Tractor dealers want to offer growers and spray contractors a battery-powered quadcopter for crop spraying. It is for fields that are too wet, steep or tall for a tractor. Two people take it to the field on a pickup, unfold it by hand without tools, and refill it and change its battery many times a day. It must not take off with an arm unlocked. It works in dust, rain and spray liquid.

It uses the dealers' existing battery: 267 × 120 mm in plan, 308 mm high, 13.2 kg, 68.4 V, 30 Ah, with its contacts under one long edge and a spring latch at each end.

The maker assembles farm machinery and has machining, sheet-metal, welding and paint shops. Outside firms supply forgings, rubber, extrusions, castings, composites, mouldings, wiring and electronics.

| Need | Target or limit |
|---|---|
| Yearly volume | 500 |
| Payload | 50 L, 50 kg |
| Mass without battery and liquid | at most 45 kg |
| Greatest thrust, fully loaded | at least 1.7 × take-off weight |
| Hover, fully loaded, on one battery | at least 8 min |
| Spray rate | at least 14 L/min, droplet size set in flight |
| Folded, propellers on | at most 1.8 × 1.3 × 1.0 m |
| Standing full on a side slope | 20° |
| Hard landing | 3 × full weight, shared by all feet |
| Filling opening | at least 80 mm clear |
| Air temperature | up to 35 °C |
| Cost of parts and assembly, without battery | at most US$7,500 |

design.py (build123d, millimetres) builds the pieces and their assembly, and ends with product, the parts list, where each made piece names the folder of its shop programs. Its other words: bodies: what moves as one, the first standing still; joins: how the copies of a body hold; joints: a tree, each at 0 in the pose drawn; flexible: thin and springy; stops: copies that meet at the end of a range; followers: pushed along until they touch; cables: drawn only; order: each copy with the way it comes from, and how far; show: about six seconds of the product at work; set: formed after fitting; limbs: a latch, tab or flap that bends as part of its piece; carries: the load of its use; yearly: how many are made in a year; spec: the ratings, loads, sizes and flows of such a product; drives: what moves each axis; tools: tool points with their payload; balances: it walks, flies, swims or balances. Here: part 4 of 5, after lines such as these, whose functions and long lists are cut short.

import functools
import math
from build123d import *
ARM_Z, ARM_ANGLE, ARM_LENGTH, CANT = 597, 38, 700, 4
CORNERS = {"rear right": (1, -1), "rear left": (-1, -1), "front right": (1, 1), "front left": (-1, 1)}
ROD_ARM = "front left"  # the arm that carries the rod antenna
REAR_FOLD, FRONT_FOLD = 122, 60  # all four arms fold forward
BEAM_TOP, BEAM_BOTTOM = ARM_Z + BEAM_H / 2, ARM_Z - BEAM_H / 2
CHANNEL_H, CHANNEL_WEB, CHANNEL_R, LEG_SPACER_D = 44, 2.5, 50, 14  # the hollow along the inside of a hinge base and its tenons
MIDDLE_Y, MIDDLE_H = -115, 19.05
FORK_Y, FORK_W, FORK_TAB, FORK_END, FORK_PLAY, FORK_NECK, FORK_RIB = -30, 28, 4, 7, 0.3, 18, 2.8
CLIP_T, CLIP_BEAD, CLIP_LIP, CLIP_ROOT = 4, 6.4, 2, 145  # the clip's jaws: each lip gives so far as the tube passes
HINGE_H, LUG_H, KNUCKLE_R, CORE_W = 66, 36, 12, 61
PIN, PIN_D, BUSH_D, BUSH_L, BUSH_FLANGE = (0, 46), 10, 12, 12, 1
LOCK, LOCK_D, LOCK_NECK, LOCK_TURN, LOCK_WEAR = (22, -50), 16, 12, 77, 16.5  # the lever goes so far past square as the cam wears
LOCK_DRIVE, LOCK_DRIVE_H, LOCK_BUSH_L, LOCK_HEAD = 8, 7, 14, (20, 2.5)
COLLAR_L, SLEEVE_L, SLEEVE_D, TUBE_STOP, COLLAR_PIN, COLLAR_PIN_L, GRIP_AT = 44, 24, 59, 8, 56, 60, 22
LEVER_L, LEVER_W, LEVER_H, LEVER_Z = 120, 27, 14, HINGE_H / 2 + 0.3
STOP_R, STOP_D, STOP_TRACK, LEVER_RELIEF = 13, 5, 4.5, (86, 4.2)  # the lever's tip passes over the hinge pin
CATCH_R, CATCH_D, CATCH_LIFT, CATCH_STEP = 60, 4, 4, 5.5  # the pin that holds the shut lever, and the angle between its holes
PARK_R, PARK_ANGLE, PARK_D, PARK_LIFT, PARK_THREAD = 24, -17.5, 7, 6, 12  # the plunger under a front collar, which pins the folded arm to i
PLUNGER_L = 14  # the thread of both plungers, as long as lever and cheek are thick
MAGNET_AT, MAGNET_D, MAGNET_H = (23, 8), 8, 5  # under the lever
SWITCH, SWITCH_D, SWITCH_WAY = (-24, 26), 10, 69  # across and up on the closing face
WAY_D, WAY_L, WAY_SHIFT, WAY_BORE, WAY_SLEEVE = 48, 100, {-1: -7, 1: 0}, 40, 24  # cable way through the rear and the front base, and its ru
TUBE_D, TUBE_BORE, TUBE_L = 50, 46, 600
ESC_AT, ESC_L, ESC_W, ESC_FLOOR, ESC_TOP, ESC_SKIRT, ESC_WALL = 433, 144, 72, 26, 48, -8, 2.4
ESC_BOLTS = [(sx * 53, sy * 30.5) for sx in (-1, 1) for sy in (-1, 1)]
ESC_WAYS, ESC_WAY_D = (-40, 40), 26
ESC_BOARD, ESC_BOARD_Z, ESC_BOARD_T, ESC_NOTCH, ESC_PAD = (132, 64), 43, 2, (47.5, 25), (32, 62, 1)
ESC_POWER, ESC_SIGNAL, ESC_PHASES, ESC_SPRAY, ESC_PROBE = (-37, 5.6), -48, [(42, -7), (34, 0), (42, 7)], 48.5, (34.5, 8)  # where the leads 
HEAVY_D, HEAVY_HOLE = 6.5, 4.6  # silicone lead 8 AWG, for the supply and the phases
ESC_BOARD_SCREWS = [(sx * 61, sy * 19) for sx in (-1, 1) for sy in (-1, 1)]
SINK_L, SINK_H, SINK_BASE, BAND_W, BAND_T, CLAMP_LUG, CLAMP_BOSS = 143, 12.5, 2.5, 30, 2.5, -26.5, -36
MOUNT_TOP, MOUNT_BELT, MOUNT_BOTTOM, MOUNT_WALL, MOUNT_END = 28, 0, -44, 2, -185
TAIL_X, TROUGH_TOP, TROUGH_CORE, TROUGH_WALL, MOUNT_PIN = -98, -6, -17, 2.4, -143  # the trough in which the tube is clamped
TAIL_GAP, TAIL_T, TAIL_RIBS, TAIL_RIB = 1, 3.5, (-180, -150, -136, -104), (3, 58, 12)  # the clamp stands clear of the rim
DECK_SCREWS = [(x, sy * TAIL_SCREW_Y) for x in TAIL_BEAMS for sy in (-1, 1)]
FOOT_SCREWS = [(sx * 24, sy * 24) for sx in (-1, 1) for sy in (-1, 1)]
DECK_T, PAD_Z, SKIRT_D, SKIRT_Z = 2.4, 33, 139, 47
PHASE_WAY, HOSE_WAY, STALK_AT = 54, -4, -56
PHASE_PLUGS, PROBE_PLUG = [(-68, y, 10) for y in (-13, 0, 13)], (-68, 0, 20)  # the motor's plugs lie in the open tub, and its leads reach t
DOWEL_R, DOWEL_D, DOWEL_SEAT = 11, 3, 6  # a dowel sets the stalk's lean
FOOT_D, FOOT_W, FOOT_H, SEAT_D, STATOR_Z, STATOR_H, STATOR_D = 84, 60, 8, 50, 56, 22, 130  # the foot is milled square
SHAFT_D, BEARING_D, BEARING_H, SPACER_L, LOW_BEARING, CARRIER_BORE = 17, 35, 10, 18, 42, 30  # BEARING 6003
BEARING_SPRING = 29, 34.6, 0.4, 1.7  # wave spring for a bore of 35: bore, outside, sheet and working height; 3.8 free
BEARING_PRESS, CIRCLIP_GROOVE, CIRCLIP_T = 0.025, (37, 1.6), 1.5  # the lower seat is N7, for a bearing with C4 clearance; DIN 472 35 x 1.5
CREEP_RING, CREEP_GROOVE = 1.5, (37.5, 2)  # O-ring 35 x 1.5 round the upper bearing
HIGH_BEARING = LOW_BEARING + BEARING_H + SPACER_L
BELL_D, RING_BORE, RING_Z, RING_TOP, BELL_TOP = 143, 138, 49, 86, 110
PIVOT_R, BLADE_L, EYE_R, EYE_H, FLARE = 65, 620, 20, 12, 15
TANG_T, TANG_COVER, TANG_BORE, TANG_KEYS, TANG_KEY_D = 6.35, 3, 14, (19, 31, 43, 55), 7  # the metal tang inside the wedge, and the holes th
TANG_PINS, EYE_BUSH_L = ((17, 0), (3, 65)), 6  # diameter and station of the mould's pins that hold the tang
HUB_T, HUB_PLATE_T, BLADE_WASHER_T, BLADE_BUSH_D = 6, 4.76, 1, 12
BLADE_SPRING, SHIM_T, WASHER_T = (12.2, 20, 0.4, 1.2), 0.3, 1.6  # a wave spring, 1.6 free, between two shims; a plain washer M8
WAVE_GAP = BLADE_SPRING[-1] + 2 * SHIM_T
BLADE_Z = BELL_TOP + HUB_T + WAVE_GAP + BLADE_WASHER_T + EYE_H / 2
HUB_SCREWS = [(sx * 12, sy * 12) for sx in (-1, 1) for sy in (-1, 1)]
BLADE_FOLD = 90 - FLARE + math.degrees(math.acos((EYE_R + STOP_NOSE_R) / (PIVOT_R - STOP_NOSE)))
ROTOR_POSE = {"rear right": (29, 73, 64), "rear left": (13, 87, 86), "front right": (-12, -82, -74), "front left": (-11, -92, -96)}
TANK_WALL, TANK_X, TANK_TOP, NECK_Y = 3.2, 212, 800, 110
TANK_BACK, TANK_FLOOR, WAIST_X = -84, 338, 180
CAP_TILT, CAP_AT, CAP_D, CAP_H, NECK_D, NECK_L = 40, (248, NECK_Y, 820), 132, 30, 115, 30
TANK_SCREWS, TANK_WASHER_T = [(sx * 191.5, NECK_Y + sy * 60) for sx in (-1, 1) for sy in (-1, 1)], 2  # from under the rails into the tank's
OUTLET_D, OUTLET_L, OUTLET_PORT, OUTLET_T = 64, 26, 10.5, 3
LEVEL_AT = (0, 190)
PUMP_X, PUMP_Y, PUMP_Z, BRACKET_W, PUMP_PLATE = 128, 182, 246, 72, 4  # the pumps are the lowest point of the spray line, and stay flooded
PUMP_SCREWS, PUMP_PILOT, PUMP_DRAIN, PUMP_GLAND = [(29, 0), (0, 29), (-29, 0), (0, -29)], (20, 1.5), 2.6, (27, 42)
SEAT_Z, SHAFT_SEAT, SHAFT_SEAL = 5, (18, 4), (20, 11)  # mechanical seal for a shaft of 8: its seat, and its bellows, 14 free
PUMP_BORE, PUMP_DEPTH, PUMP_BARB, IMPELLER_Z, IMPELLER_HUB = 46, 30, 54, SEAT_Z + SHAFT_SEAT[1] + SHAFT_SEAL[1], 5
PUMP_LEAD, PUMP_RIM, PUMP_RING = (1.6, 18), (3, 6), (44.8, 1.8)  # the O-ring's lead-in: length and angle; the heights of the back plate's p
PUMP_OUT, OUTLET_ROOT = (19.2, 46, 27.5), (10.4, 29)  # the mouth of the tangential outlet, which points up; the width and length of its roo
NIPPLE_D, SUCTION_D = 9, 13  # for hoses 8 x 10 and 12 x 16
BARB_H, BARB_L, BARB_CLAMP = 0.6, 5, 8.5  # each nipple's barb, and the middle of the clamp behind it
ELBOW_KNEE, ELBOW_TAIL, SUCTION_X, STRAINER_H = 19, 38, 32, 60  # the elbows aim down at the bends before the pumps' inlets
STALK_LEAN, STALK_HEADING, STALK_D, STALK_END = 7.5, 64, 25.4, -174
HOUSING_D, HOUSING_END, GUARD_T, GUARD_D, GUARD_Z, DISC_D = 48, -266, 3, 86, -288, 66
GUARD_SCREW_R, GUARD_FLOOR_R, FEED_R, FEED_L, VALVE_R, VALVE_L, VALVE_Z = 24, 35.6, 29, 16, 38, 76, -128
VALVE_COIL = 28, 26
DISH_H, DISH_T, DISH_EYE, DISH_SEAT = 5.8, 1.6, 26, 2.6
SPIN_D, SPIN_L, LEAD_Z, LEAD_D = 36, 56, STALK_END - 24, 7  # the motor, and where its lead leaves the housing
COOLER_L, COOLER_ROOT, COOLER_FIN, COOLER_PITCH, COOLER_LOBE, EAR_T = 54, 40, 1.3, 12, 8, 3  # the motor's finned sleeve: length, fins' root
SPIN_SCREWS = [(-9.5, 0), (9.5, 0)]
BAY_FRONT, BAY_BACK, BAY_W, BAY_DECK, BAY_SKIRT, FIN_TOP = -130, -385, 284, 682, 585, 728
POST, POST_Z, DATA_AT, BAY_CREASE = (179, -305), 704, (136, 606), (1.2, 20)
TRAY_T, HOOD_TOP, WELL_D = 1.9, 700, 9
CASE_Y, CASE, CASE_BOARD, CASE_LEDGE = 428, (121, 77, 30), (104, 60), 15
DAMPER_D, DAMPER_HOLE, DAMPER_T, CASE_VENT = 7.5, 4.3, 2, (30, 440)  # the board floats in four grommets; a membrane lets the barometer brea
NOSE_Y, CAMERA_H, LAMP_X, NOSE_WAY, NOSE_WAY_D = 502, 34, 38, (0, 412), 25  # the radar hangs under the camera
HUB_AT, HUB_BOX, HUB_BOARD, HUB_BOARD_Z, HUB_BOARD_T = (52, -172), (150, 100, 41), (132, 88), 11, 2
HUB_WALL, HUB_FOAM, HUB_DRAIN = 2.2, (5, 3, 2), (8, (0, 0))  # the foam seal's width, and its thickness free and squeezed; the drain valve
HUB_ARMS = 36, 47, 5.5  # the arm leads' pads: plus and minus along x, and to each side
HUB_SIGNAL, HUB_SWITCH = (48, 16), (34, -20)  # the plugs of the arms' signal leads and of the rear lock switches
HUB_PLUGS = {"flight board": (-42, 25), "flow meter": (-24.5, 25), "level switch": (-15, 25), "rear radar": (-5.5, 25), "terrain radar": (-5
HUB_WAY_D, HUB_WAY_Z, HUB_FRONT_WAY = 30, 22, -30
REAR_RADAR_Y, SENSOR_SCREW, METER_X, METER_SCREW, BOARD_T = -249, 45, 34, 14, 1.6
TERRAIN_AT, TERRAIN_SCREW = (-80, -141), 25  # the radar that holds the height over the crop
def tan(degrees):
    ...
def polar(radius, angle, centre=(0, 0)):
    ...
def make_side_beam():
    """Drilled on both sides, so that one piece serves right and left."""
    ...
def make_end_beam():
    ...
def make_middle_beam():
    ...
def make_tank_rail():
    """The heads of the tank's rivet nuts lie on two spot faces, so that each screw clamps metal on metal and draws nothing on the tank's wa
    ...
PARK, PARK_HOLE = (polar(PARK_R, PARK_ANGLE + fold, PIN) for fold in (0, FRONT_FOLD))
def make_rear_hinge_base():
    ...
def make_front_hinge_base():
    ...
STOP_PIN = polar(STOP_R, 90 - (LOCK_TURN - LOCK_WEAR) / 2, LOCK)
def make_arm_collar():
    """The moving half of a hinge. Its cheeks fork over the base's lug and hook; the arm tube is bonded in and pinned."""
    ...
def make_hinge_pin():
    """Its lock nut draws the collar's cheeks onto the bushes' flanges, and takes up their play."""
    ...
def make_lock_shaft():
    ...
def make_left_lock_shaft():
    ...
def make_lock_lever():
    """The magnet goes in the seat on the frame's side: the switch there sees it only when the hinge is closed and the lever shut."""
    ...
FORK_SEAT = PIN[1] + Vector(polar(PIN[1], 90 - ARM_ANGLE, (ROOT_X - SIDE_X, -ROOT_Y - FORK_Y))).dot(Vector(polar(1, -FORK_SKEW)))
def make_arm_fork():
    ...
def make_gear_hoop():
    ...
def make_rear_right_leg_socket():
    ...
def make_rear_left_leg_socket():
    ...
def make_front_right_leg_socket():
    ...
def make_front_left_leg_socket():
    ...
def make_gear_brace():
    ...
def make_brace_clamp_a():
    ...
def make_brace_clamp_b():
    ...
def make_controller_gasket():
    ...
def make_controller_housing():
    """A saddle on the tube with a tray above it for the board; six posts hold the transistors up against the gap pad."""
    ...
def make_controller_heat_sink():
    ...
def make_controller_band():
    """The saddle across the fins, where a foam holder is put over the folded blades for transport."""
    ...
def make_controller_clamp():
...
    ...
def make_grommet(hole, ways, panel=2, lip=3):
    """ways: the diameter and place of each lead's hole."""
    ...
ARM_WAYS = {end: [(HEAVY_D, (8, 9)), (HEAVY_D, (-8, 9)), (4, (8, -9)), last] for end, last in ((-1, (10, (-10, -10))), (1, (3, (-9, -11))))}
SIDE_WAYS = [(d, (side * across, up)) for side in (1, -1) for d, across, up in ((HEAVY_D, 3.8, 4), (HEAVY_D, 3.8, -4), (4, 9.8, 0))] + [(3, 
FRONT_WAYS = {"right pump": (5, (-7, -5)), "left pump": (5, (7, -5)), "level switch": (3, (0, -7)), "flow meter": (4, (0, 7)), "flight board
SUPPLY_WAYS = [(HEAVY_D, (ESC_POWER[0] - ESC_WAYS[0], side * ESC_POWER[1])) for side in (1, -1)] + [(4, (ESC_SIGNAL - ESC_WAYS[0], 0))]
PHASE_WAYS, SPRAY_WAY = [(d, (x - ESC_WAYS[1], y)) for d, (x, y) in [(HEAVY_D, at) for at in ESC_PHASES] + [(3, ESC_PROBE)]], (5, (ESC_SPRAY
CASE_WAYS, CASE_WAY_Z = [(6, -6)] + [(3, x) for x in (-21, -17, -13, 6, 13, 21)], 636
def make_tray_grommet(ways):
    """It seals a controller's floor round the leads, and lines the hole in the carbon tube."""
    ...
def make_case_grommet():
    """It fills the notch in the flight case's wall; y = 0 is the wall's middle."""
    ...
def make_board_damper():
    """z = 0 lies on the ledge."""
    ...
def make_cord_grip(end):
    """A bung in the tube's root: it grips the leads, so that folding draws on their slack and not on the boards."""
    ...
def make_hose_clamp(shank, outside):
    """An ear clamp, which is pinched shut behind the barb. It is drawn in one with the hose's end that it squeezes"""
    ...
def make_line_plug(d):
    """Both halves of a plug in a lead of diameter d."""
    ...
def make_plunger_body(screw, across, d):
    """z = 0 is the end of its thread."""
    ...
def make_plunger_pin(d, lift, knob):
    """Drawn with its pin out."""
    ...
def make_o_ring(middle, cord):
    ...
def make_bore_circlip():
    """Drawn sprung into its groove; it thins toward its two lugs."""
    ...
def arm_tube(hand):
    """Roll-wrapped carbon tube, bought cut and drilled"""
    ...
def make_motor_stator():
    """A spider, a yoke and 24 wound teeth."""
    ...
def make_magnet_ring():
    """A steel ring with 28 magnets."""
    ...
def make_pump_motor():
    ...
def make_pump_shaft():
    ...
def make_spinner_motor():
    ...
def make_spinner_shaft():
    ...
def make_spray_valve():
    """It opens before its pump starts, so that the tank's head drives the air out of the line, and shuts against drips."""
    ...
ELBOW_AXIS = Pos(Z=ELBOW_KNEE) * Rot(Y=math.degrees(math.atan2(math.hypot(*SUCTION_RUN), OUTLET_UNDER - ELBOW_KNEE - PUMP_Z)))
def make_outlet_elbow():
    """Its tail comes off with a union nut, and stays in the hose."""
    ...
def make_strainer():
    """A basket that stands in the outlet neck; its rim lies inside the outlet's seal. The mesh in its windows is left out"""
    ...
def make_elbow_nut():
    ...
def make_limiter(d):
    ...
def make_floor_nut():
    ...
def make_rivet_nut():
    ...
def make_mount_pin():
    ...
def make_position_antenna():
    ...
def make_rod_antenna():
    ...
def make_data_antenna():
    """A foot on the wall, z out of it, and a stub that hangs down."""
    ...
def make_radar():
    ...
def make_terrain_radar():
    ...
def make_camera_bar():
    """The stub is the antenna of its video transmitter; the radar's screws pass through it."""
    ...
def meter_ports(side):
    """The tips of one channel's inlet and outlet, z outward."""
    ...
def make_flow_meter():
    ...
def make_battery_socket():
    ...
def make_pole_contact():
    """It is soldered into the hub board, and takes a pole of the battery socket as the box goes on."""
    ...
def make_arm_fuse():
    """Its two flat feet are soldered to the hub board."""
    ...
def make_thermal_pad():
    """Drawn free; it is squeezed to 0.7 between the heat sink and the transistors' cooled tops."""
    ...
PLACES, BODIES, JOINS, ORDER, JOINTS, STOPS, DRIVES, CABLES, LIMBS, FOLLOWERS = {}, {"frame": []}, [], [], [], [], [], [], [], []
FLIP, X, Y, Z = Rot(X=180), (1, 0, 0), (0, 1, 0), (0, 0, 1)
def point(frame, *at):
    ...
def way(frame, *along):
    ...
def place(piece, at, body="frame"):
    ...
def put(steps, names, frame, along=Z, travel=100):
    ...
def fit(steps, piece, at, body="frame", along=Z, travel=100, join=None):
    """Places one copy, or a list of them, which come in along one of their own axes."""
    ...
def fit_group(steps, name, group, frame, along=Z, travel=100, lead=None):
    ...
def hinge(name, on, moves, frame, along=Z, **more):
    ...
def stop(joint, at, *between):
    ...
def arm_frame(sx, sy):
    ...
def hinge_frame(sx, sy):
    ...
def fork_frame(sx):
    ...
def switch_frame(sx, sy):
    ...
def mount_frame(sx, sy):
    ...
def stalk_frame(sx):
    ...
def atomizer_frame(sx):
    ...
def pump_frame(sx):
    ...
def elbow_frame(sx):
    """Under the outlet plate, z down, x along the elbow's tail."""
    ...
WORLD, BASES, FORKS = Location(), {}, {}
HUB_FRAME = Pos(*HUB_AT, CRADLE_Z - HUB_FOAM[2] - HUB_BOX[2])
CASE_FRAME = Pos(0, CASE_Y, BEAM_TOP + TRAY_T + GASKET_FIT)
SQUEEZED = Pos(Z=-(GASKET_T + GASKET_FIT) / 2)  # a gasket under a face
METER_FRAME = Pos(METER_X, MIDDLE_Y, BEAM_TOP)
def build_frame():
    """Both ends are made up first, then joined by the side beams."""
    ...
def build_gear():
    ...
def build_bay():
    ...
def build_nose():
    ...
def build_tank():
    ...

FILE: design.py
def build_atomizer(steps, side, sx, arm):
    at, body, group, guard = atomizer_frame(sx), f"{side} disc", [], []
    socket_name = fit(group, "Stalk socket", stalk_frame(sx), arm)
    fit(group, "Stalk dowel", stalk_frame(sx) * Rot(Y=STALK_LEAN) * Pos(DOWEL_R, 0, 0.5 - DOWEL_SEAT), arm, travel=20, join=(socket_name, "press"))
    stalk = fit(group, "Stalk", at, arm, (0, 0, -1), 40, (socket_name, "glue"))
    valve = fit(group, "Spray valve", at * Pos(Z=VALVE_Z), arm, (0, 0, -1), 60, (stalk, "clamp"))
    for turn in (WORLD, FLIP):
        fit(group, "Hose clamp", at * Pos(VALVE_R, 0, VALVE_Z) * turn * Pos(Z=VALVE_L / 2 - BARB_CLAMP), arm, travel=14, join=(valve, "clamp"))
    fit(group, "Atomizer housing", at, arm, (0, 0, -1), 40, (stalk, "glue"))
    floor = fit(guard, "Atomizer guard", at, arm)
    motor, shaft = place("Atomizer motor", at, arm), place("Atomizer motor shaft", at, body)
    put(guard, [motor, shaft], at, travel=40)
    fit(guard, "Screw M3x8", [at * Pos(*xy, HOUSING_END - GUARD_T) * FLIP for xy in SPIN_SCREWS], arm, travel=40)
    fit(guard, "Atomizer cooler", at, arm, travel=70)
    fit(guard, "Feed dish", at, arm, (0, 0, -1), 40)
    fit(guard, "Screw M3x12", [at * Pos(*xy, GUARD_UNDER - DISH_SEAT) * FLIP for xy in GUARD_SCREWS], arm, travel=40)
    fit_group(group, f"{side} spinner", guard, at * FLIP, travel=20)
    fit(group, "Screw M3x10", [at * Pos(*xy, COOLER_TOP + EAR_T) for xy in GUARD_SCREWS], arm, travel=20)
    fit(group, "Hose clamp", at * Pos(FEED_R, 0, HOUSING_END + FEED_L - BARB_CLAMP), arm, travel=14, join=(floor, "clamp"))
    fit(group, "Atomizer disc", at, body, (0, 0, -1), 40)
    fit(group, "Lock nut M5", at * Pos(Z=DISC_Z) * FLIP, body, travel=20)
    fit_group(steps, f"{side} atomizer", group, mount_frame(sx, -1) * FLIP, travel=30)
    fit(steps, "Screw M8x16", mount_frame(sx, -1) * Pos(STALK_AT, 0, MOUNT_BOTTOM + MOUNT_WALL + 3), arm)
    hinge(f"{side} atomizer", arm, body, at * Pos(Z=DISC_Z))
    DRIVES.append({"joint": f"{side} atomizer", "by": [motor, shaft], "rated": 0.25, "peak": 0.4, "speed": 90000})


def build_motor(corner, mount, spin):
    arm, rotor, steps, bell = f"{corner} arm", f"{corner} rotor", [], []
    carrier = fit(steps, "Stator carrier", mount, arm)
    stator = fit(steps, "Motor stator", mount, arm, travel=50, join=(carrier, "glue"))
    fit(steps, "Bearing spring", mount * Pos(Z=SPRING_SEAT), arm, travel=30)
    fit(steps, "Bearing O-ring", mount * Pos(Z=HIGH_BEARING + BEARING_H / 2), arm, travel=20)
    for z, along in ((LOW_BEARING, (0, 0, -1)), (HIGH_BEARING, Z)):
        rings = [place("Bearing outer ring", mount * Pos(Z=z), arm), place("Bearing inner ring", spin * Pos(Z=z), rotor)]
        put(steps, rings, mount, along, 40)
        if z == LOW_BEARING:
            JOINS.append([rings[0], carrier, "press"])
            fit(steps, "Bearing circlip", mount * Pos(Z=z - CIRCLIP_T), arm, along, 20, (carrier, "snap"))
        fit(steps, "Bearing spacer", spin * Pos(Z=z + BEARING_H), rotor, travel=50)
    cap = fit(bell, "Motor bell", spin, rotor)
    ring = fit(bell, "Magnet ring", spin, rotor, (0, 0, -1), 20, (cap, "glue"))
    fit(bell, "Rotor shaft", spin, rotor, join=(cap, "press"))
    fit_group(steps, f"{corner} bell", bell, mount)
    fit(steps, "Thrust washer", spin * Pos(Z=LOW_BEARING - 3), rotor, (0, 0, -1), 30)
    fit(steps, "Screw M8x16", spin * Pos(Z=LOW_BEARING - 3) * FLIP, rotor, travel=40)
    # Lift runs from the bell through the shaft's head, the thrust washer and the lower bearing into the carrier; no torque passes the washer's screw.
    hinge(rotor, arm, rotor, mount * Pos(Z=HIGH_BEARING))
    DRIVES.append({"joint": rotor, "by": [stator, ring], "rated": 17, "peak": 38, "speed": 15000})
    return steps


def build_propeller(corner, hand, spin):
    rotor, steps, pivots = f"{corner} rotor", [], [spin * Rot(Z=turn) * Pos(PIVOT_R, 0, BLADE_Z) for turn in (0, 180)]
    hub = fit(steps, "Propeller hub", spin * Pos(Z=BELL_TOP), rotor)
    for piece, z in (("Blade bush", 0), ("Blade shim", 0), ("Wave washer", SHIM_T), ("Blade shim", WAVE_GAP - SHIM_T), ("Blade washer", WAVE_GAP)):
        fit(steps, piece, [at * Pos(Z=BELL_TOP + HUB_T + z - BLADE_Z) for at in pivots], rotor, travel=30)
    for which, at, fold in zip(("outer", "inner"), pivots, ROTOR_POSE[corner][1:]):
        name = f"{corner} {which} blade"
        made, eye = [], at * Rot(Z=fold)
        tang = fit(made, "Blade tang", eye, name)
        wing = fit(made, "Blade CCW" if hand > 0 else "Blade CW", eye, name, X, join=(tang, "overmould"))
        fit(made, "Eye bush", eye * Pos(Z=-EYE_BUSH_L / 2), name, travel=20, join=(tang, "press"))
        fit_group(steps, name, made, at, travel=40)
        washer = fit(steps, "Blade washer", at * Pos(Z=EYE_H / 2), rotor, travel=20)
        other = {f"{corner} {mate} blade": -pose for mate, pose in zip(("outer", "inner"), ROTOR_POSE[corner][1:]) if mate != which}
        hinge(name, rotor, name, at, range=[round(end * BLADE_FOLD - fold, 2) for end in (-1, 1)], after=other, holds_by=[washer, wing])
        for end in (-1, 1):
            stop(name, end * BLADE_FOLD - fold, wing, hub)
    fit(steps, "Hub plate", spin * Pos(Z=HUB_TOP - HUB_PLATE_T), rotor, travel=20)
    fit(steps, "Screw M8x40", [at * Pos(Z=HUB_TOP - BLADE_Z) for at in pivots], rotor, travel=50)
    for piece, z in (("Washer M8", 0), ("Lock nut M8", WASHER_T)):
        fit(steps, piece, [at * Pos(Z=BELL_TOP - z - BLADE_Z) * FLIP for at in pivots], rotor, travel=20)
    fit_group(ORDER, f"{corner} propeller", steps, spin, travel=60)
    fit(ORDER, "Screw M6x35", [spin * Pos(*at, HUB_TOP) for at in HUB_SCREWS], rotor, travel=50)


def stowed(corner):
    """The hub across the arm and both blades along it; the rear ones point a little outward, clear of the tank."""
    (sx, sy), (hub, outer, inner) = CORNERS[corner], ROTOR_POSE[corner]
    return {f"{corner} rotor": 90 + 16 * sx * (sy < 0) - hub, f"{corner} outer blade": 90 - outer, f"{corner} inner blade": -90 - inner, f"{corner} lock": LOCK_TURN, f"{corner} catch": CATCH_LIFT}


def build_arm(corner):
    (sx, sy), steps, lid, drive, lever = CORNERS[corner], [], [], [], []
    arm, lock, catch, side = f"{corner} arm", f"{corner} lock", f"{corner} catch", corner.split()[1]
    root, mount, base = arm_frame(sx, sy), mount_frame(sx, sy), BASES[sx, sy]
    pin, shaft, esc = root * Pos(PIN[0], sx * PIN[1]), root * Pos(LOCK[0], sx * LOCK[1]) * Rot(Z=sx * 90), root * Pos(ESC_AT, 0)
    spin = mount * Rot(Z=ROTOR_POSE[corner][0])

    collar = fit(steps, "Arm collar", hinge_frame(sx, sy), arm)
    stop_pin = fit(steps, "Stop pin", root * Pos(STOP_PIN[0], sx * STOP_PIN[1], HINGE_H / 2 - 8), arm, travel=20, join=(collar, "press"))
    fit(steps, "Lock bush", shaft * Pos(Z=HINGE_H / 2 - LOCK_BUSH_L), arm, travel=20, join=(collar, "press"))
    tube = fit(steps, "Arm tube CCW" if sx * sy > 0 else "Arm tube CW", root, arm, X, 80, (collar, "glue"))
    fit(steps, "Spring pin", root * Pos(COLLAR_PIN, 0, -COLLAR_PIN_L / 2), arm, travel=70, join=(collar, "press"))

    housing = fit(steps, "Controller housing", esc, arm, travel=50, join=(tube, "clamp"))
    # The board's leads are soldered on at the bench, and each ends in a plug. The plugs go through the open holes and the empty tube; then the slit bungs are closed round the leads.
    for piece, x in zip(("Supply grommet", "Front motor grommet" if sy > 0 else "Rear motor grommet"), ESC_WAYS):
        fit(steps, piece, esc * Pos(x, 0, ESC_FLOOR + ESC_WALL), arm, travel=30, join=(housing, "press"))
    fit(steps, "Controller board", esc * Pos(Z=ESC_BOARD_Z), arm, travel=30)
    fit(steps, "Tapping screw 2.9x9.5", [esc * Pos(*at, ESC_BOARD_Z + ESC_BOARD_T) for at in ESC_BOARD_SCREWS], arm, travel=30)
    fit(steps, "Controller gasket", esc * Pos(Z=ESC_TOP) * SQUEEZED, arm, travel=20)
    sink = fit(lid, "Controller heat sink", esc * Pos(Z=ESC_TOP), arm)
    fit(lid, "Thermal pad", esc * Pos(Z=ESC_TOP), arm, (0, 0, -1), 10, (sink, "glue"))
    fit_group(steps, f"{corner} heat sink", lid, root, travel=20)
    fit(steps, "Tapping screw 4.2x16", [esc * Pos(*at, ESC_TOP + SINK_BASE) for at in ESC_BOLTS], arm, travel=20)
    under = []
    fit(under, "Controller clamp", esc, arm, join=(tube, "clamp"))
    if corner == ROD_ARM:
        fit(under, "Rod antenna", esc * Pos(Z=CLAMP_BOSS), arm, (0, 0, -1), 20)
        fit(under, "Thin nut M8", esc * Pos(Z=CLAMP_BOSS + ESC_WALL), arm, travel=40)
        fit_group(steps, f"{corner} antenna", under, root * FLIP, travel=40)
    else:
        put(steps, under[0]["put"], root * FLIP, travel=40)
    fit(steps, "Tapping screw 4.2x32", [esc * Pos(*at, CLAMP_LUG) * FLIP for at in ESC_BOLTS], arm, travel=40)
    fit(steps, "Controller band", esc * Pos(Z=ESC_TOP + SINK_H), arm, travel=30)
    fit(steps, "Screw M4x12", esc * Pos(Z=ESC_TOP + SINK_H + BAND_T), arm, travel=20)

    tub = fit(steps, "Motor mount", mount, arm, (0, 0, -1), 70, (tube, "clamp"))
    fit(steps, "Mount grommet", mount * Pos(HOSE_WAY, 0, MOUNT_BOTTOM) * FLIP, arm, travel=15, join=(tub, "snap"))
    cross = mount * Pos(MOUNT_PIN, 0) * Rot(X=90)
    fit(steps, "Mount pin", cross, arm)
    fit(steps, "E-clip 5", cross * Pos(Z=-40.95), arm, (-1, 0, 0), 15)
    fit(steps, "Mount clamp", mount, arm, travel=40, join=(tube, "clamp"))
    fit(steps, "Screw M4x25", [mount * Pos(*at, TAIL_UNDER + TAIL_T) for at in DECK_SCREWS], arm, travel=30)
    if sy < 0:
        build_atomizer(steps, side, sx, arm)
    # With all leads and the hose in the tube, the slit grip is closed round them outside the collar and pushed in, and the sleeve after it; both pull out again.
    fit(steps, "Front cord grip" if sy > 0 else "Rear cord grip", root * Location(Plane((GRIP_AT, 0, 0), x_dir=(0, sx, 0), z_dir=(sx, 0, 0))), arm, (0, 0, -sx), 50, (tube, "press"))
    fit(steps, "Collar sleeve", root * Pos(TUBE_STOP, 0) * Rot(Y=90), arm, (0, 0, -1), 30, (collar, "press"))
    # The motor, on its deck, is held beside the open tub and plugged in; the plugs are laid in, and the deck goes on.
    for piece, places in (("Phase plug", PHASE_PLUGS), ("Sensor plug", [PROBE_PLUG])):
        fit(steps, piece, [mount * Pos(at) * Rot(Y=90) for at in places], arm, (-1, 0, 0), 40)
    deck = fit(drive, "Motor deck", mount, arm)
    fit(drive, "Deck grommet", mount * Pos(PHASE_WAY, 0, MOUNT_TOP + DECK_T), arm, travel=15, join=(deck, "snap"))
    fit_group(drive, f"{corner} motor", build_motor(corner, mount, spin), mount, travel=40)
    fit_group(steps, f"{corner} drive", drive, mount, travel=40)
    fit(steps, "Screw M6x20", [mount * Pos(*at, MOUNT_TOP - 4) * FLIP for at in FOOT_SCREWS], arm)

    fit_group(ORDER, arm, steps, root, X, 70)
    fit(ORDER, "Hinge pin", pin * Pos(Z=HINGE_H / 2), arm)
    for piece, z in (("Washer M8", 0), ("Lock nut M8", WASHER_T)):
        fit(ORDER, piece, pin * FLIP * Pos(Z=HINGE_H / 2 + z), arm, travel=20)
    bolt = fit(ORDER, "Lock shaft" if sx > 0 else "Left lock shaft", shaft, lock, (0, 0, -1))
    handle = fit(lever, "Lock lever", shaft * Pos(Z=LEVER_Z), lock)
    fit(lever, "Lock magnet", shaft * Pos(MAGNET_AT[0], sx * MAGNET_AT[1], LEVER_Z + 0.2), lock, (0, 0, -1), 20, (handle, "glue"))
    nose = shaft * Pos(CATCH_R, 0, LEVER_Z)
    plunger, index = place("Index plunger body", nose, lock), place("Index plunger pin", nose, catch)
    put(lever, [plunger, index], root, travel=30)
    fit_group(ORDER, f"{corner} lever", lever, root, travel=20)
    fit(ORDER, "Screw M5x14", shaft * Pos(Z=LEVER_Z + LEVER_H), lock, travel=20)
    build_propeller(corner, sx * sy, spin)

    fold, first = (FRONT_FOLD, stowed(corner)) if sy > 0 else (REAR_FOLD, {**stowed(corner), **stowed(f"front {side}"), f"front {side} fold": FRONT_FOLD})
    # The lock holds the open arm. Folded, a front arm is pinned by its plunger, and a rear arm is held in its fork's clip.
    hinge(f"{corner} fold", "frame", arm, pin, (0, 0, sx), range=[0, fold], after=first, holds_by=[bolt, base])
    stop(f"{corner} fold", 0, collar, base)
    stop(f"{corner} fold", fold, *((collar, base) if sy > 0 else (tube, FORKS[sx])))
    hinge(lock, arm, lock, shaft, (0, 0, -sx), range=[0, LOCK_TURN], after={catch: CATCH_LIFT}, holds_by=[index, collar])
    stop(lock, 0, bolt, base)
    stop(lock, LOCK_TURN, handle, stop_pin)
    JOINTS.append({"name": catch, "type": "slide", "on": lock, "moves": catch, "at": point(nose, 0, 0, 0), "axis": list(Z), "range": [0, CATCH_LIFT], "holds_by": "hand"})
    if sy > 0:
        park, cheek = f"{corner} parking pin", root * Pos(PARK[0], sx * PARK[1], PLUNGER_L - HINGE_H / 2) * FLIP
        put(ORDER, [place("Parking plunger body", cheek, arm), place("Parking plunger pin", cheek * Pos(Z=PARK_LIFT), park)], cheek, travel=30)  # in flight it rests drawn back
        JOINTS.append({"name": park, "type": "slide", "on": arm, "moves": park, "at": point(cheek, 0, 0, 0), "axis": list(Z), "range": [0, PARK_LIFT], "after": {**first, f"{corner} fold": fold}, "holds_by": "hand"})
        return
    for jaw, up in (("upper", sx), ("lower", -sx)):
        x, y = polar((TUBE_D + CLIP_T) / 2, CLIP_ROOT, (FORK_SEAT, 0))
        box = [[FORK_SEAT - 23, up * (FORK_NECK + 1), -FORK_W], [FORK_SEAT + 20, up * 35, FORK_W]]
        LIMBS.append({"name": f"{side} {jaw} jaw", "of": FORKS[sx], "box": [list(map(pick, *box)) for pick in (min, max)], "at": point(fork_frame(sx), x, up * y, 0), "axis": way(fork_frame(sx), 0, 0, up), "range": [0, 4]})
        FOLLOWERS.append({"joint": LIMBS[-1]["name"], "between": [LIMBS[-1]["name"], tube], "toward": -1})


build_frame()
build_gear()
build_bay()
build_nose()
for name in CORNERS:
    build_arm(name)
build_tank()


# ---------------------------------------------------------------- leads, hoses and the cap's tether

def lead(d, finish, *corners):
    """A lead through corners (body, point), bent round each at a little over three diameters."""
    points, through = [Vector(*at) for _, at in corners], []
    ways = [(b - a).normalized() for a, b in zip(points, points[1:])]
    for k, (body, _) in enumerate(corners):
        before, after = ways[max(k - 1, 0)], ways[min(k, len(ways) - 1)]
        run = 3.3 * d * tan(before.get_angle(after) / 2)
        for at, along in [(points[k] - before * run, before), (points[k] + after * run, after)] if run > 0.5 else [(points[k], after)]:
            through.append([body, [round(v, 1) for v in at], [round(v, 3) for v in along]])
    CABLES.append({"d": d, "finish": finish, "through": through})


def plugged(d, finish, *corners, plug):
    """Two leads that meet in a plug. plug: its name, the leg on which it lies, and the share of that leg before it."""
    piece, k, share = plug
    body, start, end = corners[k][0], Vector(*corners[k][1]), Vector(*corners[k + 1][1])
    frame = Location(Plane(start + (end - start) * share, z_dir=end - start))
    fit(ORDER, piece, frame, body, travel=4)
    lead(d, finish, *corners[:k + 1], *on(body, frame, (0, 0, -2)))
    lead(d, finish, *on(body, frame, (0, 0, 2)), *corners[k + 1:])


def on(body, frame, *points):
    return [(body, point(frame, *at)) for at in points]


def fixed(*points):
    return on("frame", WORLD, *points)


def through_hinge(corner, v, w, start=-108):
    """From inside the frame through the base's sleeve, in which it slides, and through the cord grip in the tube's root."""
    sx, sy = CORNERS[corner]
    root, shifted = arm_frame(sx, sy), sx * (v + WAY_SHIFT[sy] / 2)
    return on("frame", root, (start, shifted, w), (-45, shifted, w)) + on(f"{corner} arm", root, (GRIP_AT - 12, sx * v, w), (150, sx * v, w))


# Each lead lies in a loop before its hinge: a rear arm draws 115 of it as it folds, a front arm 57
SAG = 90
REAR_LOOP = {-1: (-6, -80), 1: (-76, 0)}  # across and down: the left one hangs, the right one lies under the bay

def lay_arm(corner):
    sx, sy = CORNERS[corner]
    arm, root, mount = f"{corner} arm", arm_frame(sx, sy), mount_frame(sx, sy)
    hub_x, hub_y, hub_z = point(HUB_FRAME, 0, 0, HUB_WAY_Z)
    pad_z = HUB_FRAME.position.Z + HUB_BOARD_Z + HUB_BOARD_T
    for k, (finish, end) in enumerate((("red rubber", ESC_POWER), ("black rubber", (ESC_POWER[0], -ESC_POWER[1])), ("black rubber", (ESC_SIGNAL, 0)))):
        (d, (v, w)), (across, up), plug = ARM_WAYS[sy][k if sx > 0 or k > 1 else 1 - k], SIDE_WAYS[k][1], "Arm power plug" if k < 2 else "Arm signal plug"
        y, z, pad = hub_y + sy * across, hub_z + up, (HUB_ARMS[k], HUB_ARMS[2], d / 2) if k < 2 else (*HUB_SIGNAL, 6)
        start = fixed((hub_x + sx * pad[0], hub_y + sy * pad[1], pad_z + pad[2]), (hub_x + sx * 62, y, z))
        if sy > 0:
            gap, high, plug = sx * (WAIST_X + 17), ARM_Z + 4 - 8 * k, (plug, (3, 5, 6)[k], (0.5, 0.45, 0.5)[k])
            run = fixed((gap, y, z), (gap, -105, z), (gap, -30, high), (gap, 110, high), (gap, 172, high - SAG), (gap, 236, high)) + through_hinge(corner, v, w, -104)
        else:
            turn, low, plug = sx * (176 - 8 * k) if sx > 0 else -70 - 8 * k, point(root, -135 - 4 * k, sx * (v - 3), 0), (plug, (4, 4, 3)[k], (0.38, 0.66, 0.45)[k])
            run = fixed((turn, y, z), (turn, -222 - 12 * (sx > 0), z), (low[0] + REAR_LOOP[sx][0], -296 - 9 * k, z + REAR_LOOP[sx][1])) + through_hinge(corner, v, w, -135 - 4 * k)
        plugged(d, finish, *start, *run, *on(arm, root, (ESC_AT + end[0], end[1], min(w, 0)), (ESC_AT + end[0], end[1], ESC_BOARD_Z)), plug=plug)
    for (x, y), (plug_x, *plug), heading in zip(ESC_PHASES, PHASE_PLUGS, (-60, 180, 60)):
        rise = polar(3.9, heading, (PHASE_WAY, 0))
        lead(HEAVY_D, "black rubber", *on(arm, root, (ESC_AT + x, y, ESC_BOARD_Z), (ESC_AT + x, y, 0)), *on(arm, mount, (plug_x - 40, *plug), (plug_x - 2, *plug)))
        lead(HEAVY_D, "black rubber", *on(arm, mount, (plug_x + 2, *plug), (plug_x + 26, *plug), (-22, 0.6 * plug[0], plug[1]), (*rise, plug[1] - 2), (*rise, STATOR_Z - 4.5)))
    (x, y), (plug_x, *plug), rise = ESC_PROBE, PROBE_PLUG, polar(6.8, 120, (PHASE_WAY, 0))
    lead(3, "black rubber", *on(arm, root, (ESC_AT + x, y, ESC_BOARD_Z), (ESC_AT + x, y, 6)), *on(arm, mount, (plug_x - 40, *plug), (plug_x - 2, *plug)))
    lead(3, "black rubber", *on(arm, mount, (plug_x + 2, *plug), (plug_x + 40, *plug), (*rise, 15), (*rise, STATOR_Z - 4.5)))
    switch, (_, fourth) = on("frame", switch_frame(sx, sy), (-30.5, 0, 0), (-112, 0, 0)), ARM_WAYS[sy][3]
    if corner == ROD_ARM:
        plugged(3, "black rubber", *on(arm, root, (ESC_AT, 0, CLAMP_BOSS + 8), (ESC_AT, 0, fourth[1]), (ESC_AT - 80, sx * fourth[0], fourth[1])), *through_hinge(corner, *fourth)[::-1],
                *fixed((sx * 112, 326, 596 - SAG), (sx * 80, 340, 606), (sx * 17, 340, 606), (sx * 17, 340, CASE_WAY_Z), (sx * 17, 402, CASE_WAY_Z), (sx * 21, 413, 634)), plug=("Sensor plug", 7, 0.55))
    if sy > 0:
        lead(3, "black rubber", *switch, *fixed((sx * 100, 334, 615), (sx * 21, 334, 615), (sx * 21, 334, CASE_WAY_Z), (sx * 21, 404, CASE_WAY_Z)))
        return
    turn, high = 186 if sx > 0 else -96, hub_z + SIDE_WAYS[-1][1][1]
    lead(3, "black rubber", *switch, *fixed((sx * 112, -330, 500), (turn, -250, high), (turn, hub_y, high), (hub_x + sx * 52, hub_y, high), (hub_x + sx * HUB_SWITCH[0], hub_y + HUB_SWITCH[1], pad_z + 6)))
    spray, meter_y, meter_z = atomizer_frame(sx), *point(METER_FRAME, 0, 0, -26)[1:]
    plugged(5, "white rubber", *on(arm, root, (ESC_AT + ESC_SPRAY, 0, ESC_BOARD_Z), (ESC_AT + ESC_SPRAY, 0, 9), (ESC_AT + 80, sx * 16, 0)), *on(arm, mount, (-160, sx * 14, -9), (-80, sx * 7, -11), (HOSE_WAY, sx * 6, -11), (HOSE_WAY, sx * 6, MOUNT_BOTTOM - 22)),
            *on(arm, spray, (-23, 0, -80), (-23, 0, -150), (-46, 0, -176), (-46, 0, LEAD_Z), (-14, 0, LEAD_Z), (0, 0, HOUSING_END + SPIN_L + 2)), plug=("Atomizer plug", 7, 0.5))
    coil = VALVE_R + VALVE_COIL[1] - 4
    lead(3, "black rubber", *on(arm, spray, (coil, 0, VALVE_Z - VALVE_COIL[0] / 2), (coil, 0, -158), (34, 24, -158), (-10, 24, -158), (-23, 2, -156), (-23, 2, -137)))
    under, entry = hub_z - 32 + REAR_LOOP[sx][1] / 2, point(root, -118, sx * fourth[0], 0)
    lead(10, "clear", *fixed(point(METER_FRAME * meter_ports(sx)[1], 0, 0, 0), (sx * 132, meter_y + 3, meter_z), (sx * 146, meter_y + 3, under), (entry[0] + REAR_LOOP[sx][0], entry[1] - 6 - 12 * sx, under)), *through_hinge(corner, *fourth, -118),
         *on(arm, mount, (-130, -sx * 9, -10), (-70, -sx * 3, -8), (HOSE_WAY, -sx * 3, -8), (HOSE_WAY, -sx * 3, MOUNT_BOTTOM - 18)), *on(arm, spray, (VALVE_R, 0, VALVE_Z + 58), (VALVE_R, 0, VALVE_Z + VALVE_L / 2)))
    lead(10, "clear", *on(arm, spray, (VALVE_R, 0, VALVE_Z - VALVE_L / 2), (VALVE_R, 0, VALVE_Z - 70), (FEED_R, 0, HOUSING_END + 32), (FEED_R, 0, HOUSING_END + FEED_L)))


def lay_frame():
    hub_x, hub_y, hub_z = point(HUB_FRAME, HUB_FRONT_WAY, 0, HUB_WAY_Z)
    board, front, beside = HUB_FRAME.position.Z + HUB_BOARD_Z + HUB_BOARD_T, HUB_AT[1] + HUB_BOX[1] / 2, WAIST_X + 6

    def from_hub(name, reach):
        plug, (_, (across, up)) = HUB_PLUGS[name], FRONT_WAYS[name]
        return fixed((HUB_AT[0] + plug[0], hub_y + plug[1], board + 3), (hub_x - across, front - 9, hub_z + up), (hub_x - across, front + reach, hub_z + up))

    for sx, side in ((1, "right"), (-1, "left")):
        pump, inlet = pump_frame(sx), point(METER_FRAME * meter_ports(sx)[0], 0, 0, 0)
        # The suction hose falls all the way to its pump, and the delivery hose rises all the way to the meter; the coupling shuts both ends when the tank is taken out
        lead(16, "clear", *fixed(point(elbow_frame(sx) * ELBOW_AXIS, 0, 0, ELBOW_TAIL), (sx * SUCTION_X, PUMP_Y, PUMP_Z), point(pump, 0, 0, PUMP_BARB)))
        plugged(10, "clear", *on("frame", pump * OUTLET_AXIS, (0, 0, PUMP_OUT[1]), (0, 0, PUMP_OUT[1] + 30)),
                *fixed((sx * 100, 30, 338), (inlet[0] + sx * 14, -98, 440), (inlet[0] + sx * 14, -98, 515), (*inlet[:2], inlet[2] - 20), inlet), plug=("Hose coupling", 2, 0.4))
        plugged(5, "black rubber", *from_hub(f"{side} pump", 22), *fixed((hub_x + sx * 7, -100, 420), (sx * 120, 0, PUMP_Z + 50), (sx * (PUMP_X + PUMP_GLAND[1]), 110, PUMP_Z - 36)),
                *on("frame", pump, *((*polar(PUMP_GLAND[0] + out, 45 * sx - 90), -PUMP_GLAND[1]) for out in (24, 0))), plug=("Pump plug", 3, 0.6))
        gap, mast = sx * (WAIST_X + 13), (sx * POST[0], POST[1])
        lead(3, "black rubber", *fixed((sx * 21, 420, 634), (sx * 13, 408, CASE_WAY_Z), (sx * 13, 326, CASE_WAY_Z), (sx * 13, 326, 608), (sx * 130, 305, 608), (gap, 245, 608), (gap, -170, 608), (mast[0], -240, 660), (*mast, 660), (*mast, POST_Z - 11)))
    plugged(3, "black rubber", *from_hub("level switch", 18), *fixed((hub_x, -104, 400), *((*at, TANK_FLOOR - 30) for at in ((0, -20), (-56, 60), (-56, 150), LEVEL_AT)), (*LEVEL_AT, TANK_FLOOR - 12)), plug=("Sensor plug", 3, 0.6))
    lead(4, "black rubber", *from_hub("flow meter", 26), *fixed((130, -94, 520), (130, -94, 608), (100, -96, 608), (92, -100, 562), (METER_X, MIDDLE_Y, 558), (METER_X, MIDDLE_Y, BEAM_TOP - 46)))
    lead(6, "black rubber", *from_hub("flight board", 24), *fixed((-beside, -98, 540), (-beside, -30, 576), (-beside, 250, 576), (-130, 308, 576), (-6, 332, 576), (-6, 332, CASE_WAY_Z), (-6, 404, CASE_WAY_Z)))
    lead(4, "black rubber", *fixed((0, REAR_RADAR_Y + 14, 440), (0, -200, 440), (hub_x + 7, -96, 440)), *from_hub("rear radar", 26)[::-1])
    lead(4, "black rubber", *from_hub("terrain radar", 20), *fixed((-34, front + 20, 470), (-30, TERRAIN_AT[1], 482), (TERRAIN_AT[0] + 35, TERRAIN_AT[1], 482)))
    lead(3, "black rubber", *fixed((DATA_AT[0] - 8, BAY_BACK - 10, DATA_AT[1] - 22), (DATA_AT[0] - 8, BAY_BACK - 10, 555), (176, -270, 550), (beside, -110, 550), (beside, -30, 576), (beside, 250, 576), (130, 308, 576), (6, 332, 576), (6, 332, CASE_WAY_Z), (6, 404, CASE_WAY_Z)))
    lead(3, "black rubber", *on("fill cap", CAP_FRAME, (0, 0, SEAL_T + 7)), *on("frame", CAP_FRAME, (0, 0, 24), (56, 0, 44), (86, 0, 30), (82, 0, -34), (NECK_D / 2 + 1, 0, -34)))  # the cap's tether; its swivel eye at the vent valve is left out
    for x, y, z in ((-5, NOSE_Y - 14, 575), (5, NOSE_Y - 10, 610)):
        lead(4, "black rubber", *fixed((x, y, z), (x, NOSE_WAY[1], z), (x, NOSE_WAY[1], CASE_FRAME.position.Z + CASE_LEDGE - DAMPER_T - BOARD_T)))


for name in CORNERS:
    lay_arm(name)
lay_frame()


if __name__ == "__main__":
    end_beam = make_end_beam()
    rear_hinge_base = make_rear_hinge_base()
    front_hinge_base = make_front_hinge_base()
    side_beam = make_side_beam()
    middle_beam = make_middle_beam()
    tank_rail = make_tank_rail()
    arm_fork = make_arm_fork()
    gear_hoop = make_gear_hoop()
    front_right_leg_socket = make_front_right_leg_socket()
    rear_right_leg_socket = make_rear_right_leg_socket()
    front_left_leg_socket = make_front_left_leg_socket()
    rear_left_leg_socket = make_rear_left_leg_socket()
    gear_brace = make_gear_brace()
    brace_clamp_a = make_brace_clamp_a()
    brace_clamp_b = make_brace_clamp_b()
    battery_cradle = make_battery_cradle()
    socket_gasket = make_socket_gasket()
    hub_box = make_hub_box()
    hub_gasket = make_hub_gasket()
    hub_board = make_hub_board()
    battery_guide = make_battery_guide()
    bay_surround = make_bay_surround()
    nose_tray = make_nose_tray()
    nose_strut = make_nose_strut()
    flight_case = make_flight_case()
    case_gasket = make_case_gasket()
    flight_board = make_flight_board()
    hood = make_hood()
    arm_collar = make_arm_collar()
    controller_housing = make_controller_housing()
    controller_gasket = make_controller_gasket()
    controller_board = make_controller_board()
    controller_heat_sink = make_controller_heat_sink()
    controller_clamp = make_controller_clamp()
    controller_band = make_controller_band()
    motor_mount = make_motor_mount()
    mount_clamp = make_mount_clamp()
    stalk_socket = make_stalk_socket()
    stalk = make_stalk()
    atomizer_housing = make_atomizer_housing()
    atomizer_cooler = make_atomizer_cooler()
    atomizer_guard = make_atomizer_guard()
    feed_dish = make_feed_dish()
    atomizer_disc = make_atomizer_disc()
    motor_deck = make_motor_deck()
    stator_carrier = make_stator_carrier()
    bearing_spacer = make_bearing_spacer()
    motor_bell = make_motor_bell()
    rotor_shaft = make_rotor_shaft()
    thrust_washer = make_thrust_washer()
    hinge_pin = make_hinge_pin()
    lock_shaft = make_lock_shaft()
    left_lock_shaft = make_left_lock_shaft()
    lock_lever = make_lock_lever()
    propeller_hub = make_propeller_hub()
    blade_bush = make_blade_bush()
    blade_tang = make_blade_tang()
    blade_cw = make_blade_cw()
    hub_plate = make_hub_plate()
    blade_ccw = make_blade_ccw()
    tank = make_tank()
    pump_bracket = make_pump_bracket()
    outlet_ring = make_outlet_ring()
    outlet_plate = make_outlet_plate()
    pump_back_plate = make_pump_back_plate()
    pump_impeller = make_pump_impeller()
    pump_housing = make_pump_housing()
    fill_cap = make_fill_cap()
    hinge_bush = make_hinge_bush()
    eye_bush = make_ring(BLADE_BUSH_D, TANG_BORE, EYE_BUSH_L)
    lock_bush = make_ring(LOCK_NECK, LOCK_D, LOCK_BUSH_L)
    lock_switch = make_round((SWITCH_D, -30, 0))
    cable_sleeve = make_sleeve(WAY_SLEEVE, -0.06)
    collar_sleeve = make_sleeve(TUBE_STOP - 0.2, 0.4)
    rivet_nut_m5 = make_rivet_nut()
    leg_spacer = make_ring(8.4, LEG_SPACER_D, CHANNEL_H)
    flow_meter = make_flow_meter()
    hose_clamp = make_hose_clamp(NIPPLE_D, 12)
    battery_socket = make_battery_socket()
    radar = make_radar()
    terrain_radar = make_terrain_radar()
    pole_contact = make_pole_contact()
    arm_fuse = make_arm_fuse()
    side_grommet = make_grommet(HUB_WAY_D, SIDE_WAYS)
    front_grommet = make_grommet(HUB_WAY_D, FRONT_WAYS.values())
    nose_grommet = make_grommet(NOSE_WAY_D, [(4, (x, 0)) for x in (-5, 5)], TRAY_T)
    case_grommet = make_case_grommet()
    vent_membrane = make_round((10, 0, 0.3))
    board_damper = make_board_damper()
    position_antenna = make_position_antenna()
    data_antenna = make_data_antenna()
    camera_and_lamps = make_camera_bar()
    stop_pin = make_round((STOP_D, 0, 12))
    stalk_dowel = make_round((DOWEL_D, 0, 10))
    arm_tube_cw = arm_tube(-1)
    rear_cord_grip = make_cord_grip(-1)
    spring_pin = make_ring(3.6, 6, COLLAR_PIN_L)
    thermal_pad = make_thermal_pad()
    supply_grommet = make_tray_grommet(SUPPLY_WAYS)
    front_motor_grommet = make_tray_grommet(PHASE_WAYS)
    rear_motor_grommet = make_tray_grommet(PHASE_WAYS + [SPRAY_WAY])
    mount_grommet = make_grommet(25, [(19, (0, 0))], lip=2)
    mount_pin = make_mount_pin()
    e_clip_5 = make_e_clip(5, 11, 0.7)
    spray_valve = make_spray_valve()
    atomizer_motor = make_spinner_motor()
    atomizer_motor_shaft = make_spinner_shaft()
    deck_grommet = make_grommet(19.6, [(17, (0, 0))], DECK_T, 1.2)
    motor_stator = make_motor_stator()
    bearing_outer_ring = make_ring(22.9, BEARING_D, BEARING_H)
    bearing_inner_ring = make_ring(SHAFT_D, 22.8, BEARING_H)
    bearing_spring = make_wave_spring(*BEARING_SPRING)
    bearing_circlip = make_bore_circlip()
    bearing_o_ring = make_o_ring(BEARING_D + CREEP_RING, CREEP_RING)
    magnet_ring = make_magnet_ring()
    washer_m8 = make_ring(8.4, 16, WASHER_T)
    washer_m5 = make_ring(5.3, 15, TANK_WASHER_T)
    sleeve_m5 = make_limiter(5)
    sleeve_m6 = make_limiter(6)
    lock_magnet = make_round((MAGNET_D, 0, MAGNET_H))
    index_plunger_body = make_plunger_body(8, 10, CATCH_D)
    index_plunger_pin = make_plunger_pin(CATCH_D, CATCH_LIFT, 16)
    parking_plunger_body = make_plunger_body(PARK_THREAD, 14, PARK_D)
    parking_plunger_pin = make_plunger_pin(PARK_D, PARK_LIFT, 21)
    wave_washer = make_wave_spring(*BLADE_SPRING)
    blade_shim = make_ring(BLADE_BUSH_D, 24, SHIM_T)
    blade_washer = make_ring(BLADE_BUSH_D, 2 * EYE_R - 2, BLADE_WASHER_T)
    arm_tube_ccw = arm_tube(1)
    front_cord_grip = make_cord_grip(1)
    rod_antenna = make_rod_antenna()
    floor_nut = make_floor_nut()
    level_switch = make_round((18, -12, 0), (10, 0, 42), (10.8, TANK_WALL, TANK_WALL + 2))
    strainer = make_strainer()
    outlet_seal = make_ring(OUTLET_D - 11.6, OUTLET_D, SEAL_FREE)
    outlet_elbow = make_outlet_elbow()
    elbow_nut = make_elbow_nut()
    suction_clamp = make_hose_clamp(SUCTION_D, 17.6)
    pump_motor = make_pump_motor()
    pump_motor_shaft = make_pump_shaft()
    pump_shaft_seal = make_ring(8, *SHAFT_SEAL)
    pump_seal_seat = make_ring(9, *SHAFT_SEAT)
    pump_o_ring = make_o_ring(*PUMP_RING)
    fill_seal = make_ring(NECK_D - 20, NECK_D, SEAL_FREE)
    vent_valve = make_round((22, 0, 4), (12.2, -7, 0), (13, -5, -3))
    drain_valve = make_round((14, 0, 2), (HUB_DRAIN[0], -HUB_WALL, 0), (HUB_DRAIN[0] + 0.8, -HUB_WALL - 1, -HUB_WALL))
    arm_power_plug = make_line_plug(HEAVY_D)
    phase_plug = make_line_plug(HEAVY_D)
    arm_signal_plug = make_line_plug(4)
    sensor_plug = make_line_plug(3)
    pump_plug = make_line_plug(5)
    atomizer_plug = make_line_plug(5)
    hose_coupling = make_line_plug(10)
    lock_nut_m4 = make_nut("ISO10511", 4)
    lock_nut_m5 = make_nut("ISO10511", 5)
    lock_nut_m8 = make_nut("ISO10511", 8)
    screw_m3x8 = make_screw("ISO7380", 3, 8)
    screw_m3x10 = make_screw("ISO7380", 3, 10)
    screw_m3x12 = make_screw("ISO7380", 3, 12)
    screw_m4x10 = make_screw("ISO7380", 4, 10)
    screw_m4x12 = make_screw("ISO7380", 4, 12)
    screw_m4x16 = make_screw("ISO7380", 4, 16)
    screw_m4x25 = make_screw("ISO7380", 4, 25)
    screw_m4x35 = make_screw("ISO7380", 4, 35)
    screw_m4x45 = make_screw("ISO4762", 4, 45)
    screw_m5x12 = make_screw("ISO7380", 5, 12)
    screw_m5x14 = make_screw("ISO7380", 5, 14)
    screw_m5x16 = make_screw("ISO7380", 5, 16)
    screw_m5x20 = make_screw("ISO7380", 5, 20)
    screw_m5x40 = make_screw("ISO7380", 5, 40)
    screw_m6x10 = make_screw("ISO7380", 6, 10)
    screw_m6x12 = make_screw("ISO7380", 6, 12)
    screw_m6x20 = make_screw("ISO4762", 6, 20)
    screw_m6x35 = make_screw("ISO7380", 6, 35)
    screw_m8x16 = make_screw("ISO7380", 8, 16)
    screw_m8x40 = make_screw("ISO7380", 8, 40)
    screw_m8x80 = make_screw("ISO7380", 8, 80)
    tapping_screw_2_9x9_5 = make_screw("TAPPING", 2.9, 9.5)
    tapping_screw_3_5x19 = make_screw("TAPPING", 3.5, 19)
    tapping_screw_4_2x16 = make_screw("TAPPING", 4.2, 16)
    tapping_screw_4_2x32 = make_screw("TAPPING", 4.2, 32)
    thin_nut_m12 = make_nut("ISO4035", 12)
    thin_nut_m8 = make_nut("ISO4035", 8)
    assembly = Compound(children=[
        *[at * end_beam for at in PLACES["End beam"]],  # End beam
        *[at * rear_hinge_base for at in PLACES["Rear hinge base"]],  # Rear hinge base
        *[at * front_hinge_base for at in PLACES["Front hinge base"]],  # Front hinge base
        *[at * side_beam for at in PLACES["Side beam"]],  # Side beam
        *[at * middle_beam for at in PLACES["Middle beam"]],  # Middle beam
        *[at * tank_rail for at in PLACES["Tank rail"]],  # Tank rail
        *[at * arm_fork for at in PLACES["Arm fork"]],  # Arm fork
        *[at * gear_hoop for at in PLACES["Gear hoop"]],  # Gear hoop
        *[at * front_right_leg_socket for at in PLACES["Front right leg socket"]],  # Front right leg socket
        *[at * rear_right_leg_socket for at in PLACES["Rear right leg socket"]],  # Rear right leg socket
        *[at * front_left_leg_socket for at in PLACES["Front left leg socket"]],  # Front left leg socket
        *[at * rear_left_leg_socket for at in PLACES["Rear left leg socket"]],  # Rear left leg socket
        *[at * gear_brace for at in PLACES["Gear brace"]],  # Gear brace
        *[at * brace_clamp_a for at in PLACES["Brace clamp A"]],  # Brace clamp A
        *[at * brace_clamp_b for at in PLACES["Brace clamp B"]],  # Brace clamp B
        *[at * battery_cradle for at in PLACES["Battery cradle"]],  # Battery cradle
        *[at * socket_gasket for at in PLACES["Socket gasket"]],  # Socket gasket
        *[at * hub_box for at in PLACES["Hub box"]],  # Hub box
        *[at * hub_gasket for at in PLACES["Hub gasket"]],  # Hub gasket
        *[at * hub_board for at in PLACES["Hub board"]],  # Hub board
        *[at * battery_guide for at in PLACES["Battery guide"]],  # Battery guide
        *[at * bay_surround for at in PLACES["Bay surround"]],  # Bay surround
        *[at * nose_tray for at in PLACES["Nose tray"]],  # Nose tray
        *[at * nose_strut for at in PLACES["Nose strut"]],  # Nose strut
        *[at * flight_case for at in PLACES["Flight case"]],  # Flight case
        *[at * case_gasket for at in PLACES["Case gasket"]],  # Case gasket
        *[at * flight_board for at in PLACES["Flight board"]],  # Flight board
        *[at * hood for at in PLACES["Hood"]],  # Hood
        *[at * arm_collar for at in PLACES["Arm collar"]],  # Arm collar
        *[at * controller_housing for at in PLACES["Controller housing"]],  # Controller housing
        *[at * controller_gasket for at in PLACES["Controller gasket"]],  # Controller gasket
        *[at * controller_board for at in PLACES["Controller board"]],  # Controller board
        *[at * controller_heat_sink for at in PLACES["Controller heat sink"]],  # Controller heat sink
        *[at * controller_clamp for at in PLACES["Controller clamp"]],  # Controller clamp
        *[at * controller_band for at in PLACES["Controller band"]],  # Controller band
        *[at * motor_mount for at in PLACES["Motor mount"]],  # Motor mount
        *[at * mount_clamp for at in PLACES["Mount clamp"]],  # Mount clamp

        *[at * stalk_socket for at in PLACES["Stalk socket"]],  # Stalk socket
        *[at * stalk for at in PLACES["Stalk"]],  # Stalk
        *[at * atomizer_housing for at in PLACES["Atomizer housing"]],  # Atomizer housing
        *[at * atomizer_cooler for at in PLACES["Atomizer cooler"]],  # Atomizer cooler
        *[at * atomizer_guard for at in PLACES["Atomizer guard"]],  # Atomizer guard
        *[at * feed_dish for at in PLACES["Feed dish"]],  # Feed dish
        *[at * atomizer_disc for at in PLACES["Atomizer disc"]],  # Atomizer disc
        *[at * motor_deck for at in PLACES["Motor deck"]],  # Motor deck
        *[at * stator_carrier for at in PLACES["Stator carrier"]],  # Stator carrier
        *[at * bearing_spacer for at in PLACES["Bearing spacer"]],  # Bearing spacer
        *[at * motor_bell for at in PLACES["Motor bell"]],  # Motor bell
        *[at * rotor_shaft for at in PLACES["Rotor shaft"]],  # Rotor shaft
        *[at * thrust_washer for at in PLACES["Thrust washer"]],  # Thrust washer
        *[at * hinge_pin for at in PLACES["Hinge pin"]],  # Hinge pin
        *[at * lock_shaft for at in PLACES["Lock shaft"]],  # Lock shaft
        *[at * left_lock_shaft for at in PLACES["Left lock shaft"]],  # Left lock shaft
        *[at * lock_lever for at in PLACES["Lock lever"]],  # Lock lever
        *[at * propeller_hub for at in PLACES["Propeller hub"]],  # Propeller hub
        *[at * blade_bush for at in PLACES["Blade bush"]],  # Blade bush
        *[at * blade_tang for at in PLACES["Blade tang"]],  # Blade tang
        *[at * blade_cw for at in PLACES["Blade CW"]],  # Blade CW
        *[at * hub_plate for at in PLACES["Hub plate"]],  # Hub plate
        *[at * blade_ccw for at in PLACES["Blade CCW"]],  # Blade CCW
        *[at * tank for at in PLACES["Tank"]],  # Tank
        *[at * pump_bracket for at in PLACES["Pump bracket"]],  # Pump bracket
        *[at * outlet_ring for at in PLACES["Outlet ring"]],  # Outlet ring
        *[at * outlet_plate for at in PLACES["Outlet plate"]],  # Outlet plate
        *[at * pump_back_plate for at in PLACES["Pump back plate"]],  # Pump back plate
        *[at * pump_impeller for at in PLACES["Pump impeller"]],  # Pump impeller
        *[at * pump_housing for at in PLACES["Pump housing"]],  # Pump housing
        *[at * fill_cap for at in PLACES["Fill cap"]],  # Fill cap
        *[at * hinge_bush for at in PLACES["Hinge bush"]],  # Hinge bush
        *[at * eye_bush for at in PLACES["Eye bush"]],  # Eye bush
        *[at * lock_bush for at in PLACES["Lock bush"]],  # Lock bush
        *[at * lock_switch for at in PLACES["Lock switch"]],  # Lock switch
        *[at * cable_sleeve for at in PLACES["Cable sleeve"]],  # Cable sleeve
        *[at * collar_sleeve for at in PLACES["Collar sleeve"]],  # Collar sleeve
        *[at * rivet_nut_m5 for at in PLACES["Rivet nut M5"]],  # Rivet nut M5
        *[at * leg_spacer for at in PLACES["Leg spacer"]],  # Leg spacer
        *[at * flow_meter for at in PLACES["Flow meter"]],  # Flow meter
        *[at * hose_clamp for at in PLACES["Hose clamp"]],  # Hose clamp
        *[at * battery_socket for at in PLACES["Battery socket"]],  # Battery socket
        *[at * radar for at in PLACES["Radar"]],  # Radar
        *[at * terrain_radar for at in PLACES["Terrain radar"]],  # Terrain radar
        *[at * pole_contact for at in PLACES["Pole contact"]],  # Pole contact
        *[at * arm_fuse for at in PLACES["Arm fuse"]],  # Arm fuse
        *[at * side_grommet for at in PLACES["Side grommet"]],  # Side grommet
        *[at * front_grommet for at in PLACES["Front grommet"]],  # Front grommet
        *[at * nose_grommet for at in PLACES["Nose grommet"]],  # Nose grommet
        *[at * case_grommet for at in PLACES["Case grommet"]],  # Case grommet
        *[at * vent_membrane for at in PLACES["Vent membrane"]],  # Vent membrane
        *[at * board_damper for at in PLACES["Board damper"]],  # Board damper
        *[at * position_antenna for at in PLACES["Position antenna"]],  # Position antenna
        *[at * data_antenna for at in PLACES["Data antenna"]],  # Data antenna
        *[at * camera_and_lamps for at in PLACES["Camera and lamps"]],  # Camera and lamps
        *[at * stop_pin for at in PLACES["Stop pin"]],  # Stop pin
        *[at * stalk_dowel for at in PLACES["Stalk dowel"]],  # Stalk dowel
        *[at * arm_tube_cw for at in PLACES["Arm tube CW"]],  # Arm tube CW
        *[at * rear_cord_grip for at in PLACES["Rear cord grip"]],  # Rear cord grip
        *[at * spring_pin for at in PLACES["Spring pin"]],  # Spring pin
        *[at * thermal_pad for at in PLACES["Thermal pad"]],  # Thermal pad
        *[at * supply_grommet for at in PLACES["Supply grommet"]],  # Supply grommet
        *[at * front_motor_grommet for at in PLACES["Front motor grommet"]],  # Front motor grommet
        *[at * rear_motor_grommet for at in PLACES["Rear motor grommet"]],  # Rear motor grommet
        *[at * mount_grommet for at in PLACES["Mount grommet"]],  # Mount grommet
        *[at * mount_pin for at in PLACES["Mount pin"]],  # Mount pin
        *[at * e_clip_5 for at in PLACES["E-clip 5"]],  # E-clip 5
        *[at * spray_valve for at in PLACES["Spray valve"]],  # Spray valve
        *[at * atomizer_motor for at in PLACES["Atomizer motor"]],  # Atomizer motor
        *[at * atomizer_motor_shaft for at in PLACES["Atomizer motor shaft"]],  # Atomizer motor shaft
        *[at * deck_grommet for at in PLACES["Deck grommet"]],  # Deck grommet
        *[at * motor_stator for at in PLACES["Motor stator"]],  # Motor stator
        *[at * bearing_outer_ring for at in PLACES["Bearing outer ring"]],  # Bearing outer ring
        *[at * bearing_inner_ring for at in PLACES["Bearing inner ring"]],  # Bearing inner ring
        *[at * bearing_spring for at in PLACES["Bearing spring"]],  # Bearing spring
        *[at * bearing_circlip for at in PLACES["Bearing circlip"]],  # Bearing circlip
        *[at * bearing_o_ring for at in PLACES["Bearing O-ring"]],  # Bearing O-ring
        *[at * magnet_ring for at in PLACES["Magnet ring"]],  # Magnet ring
        *[at * washer_m8 for at in PLACES["Washer M8"]],  # Washer M8
        *[at * washer_m5 for at in PLACES["Washer M5"]],  # Washer M5
        *[at * sleeve_m5 for at in PLACES["Sleeve M5"]],  # Sleeve M5
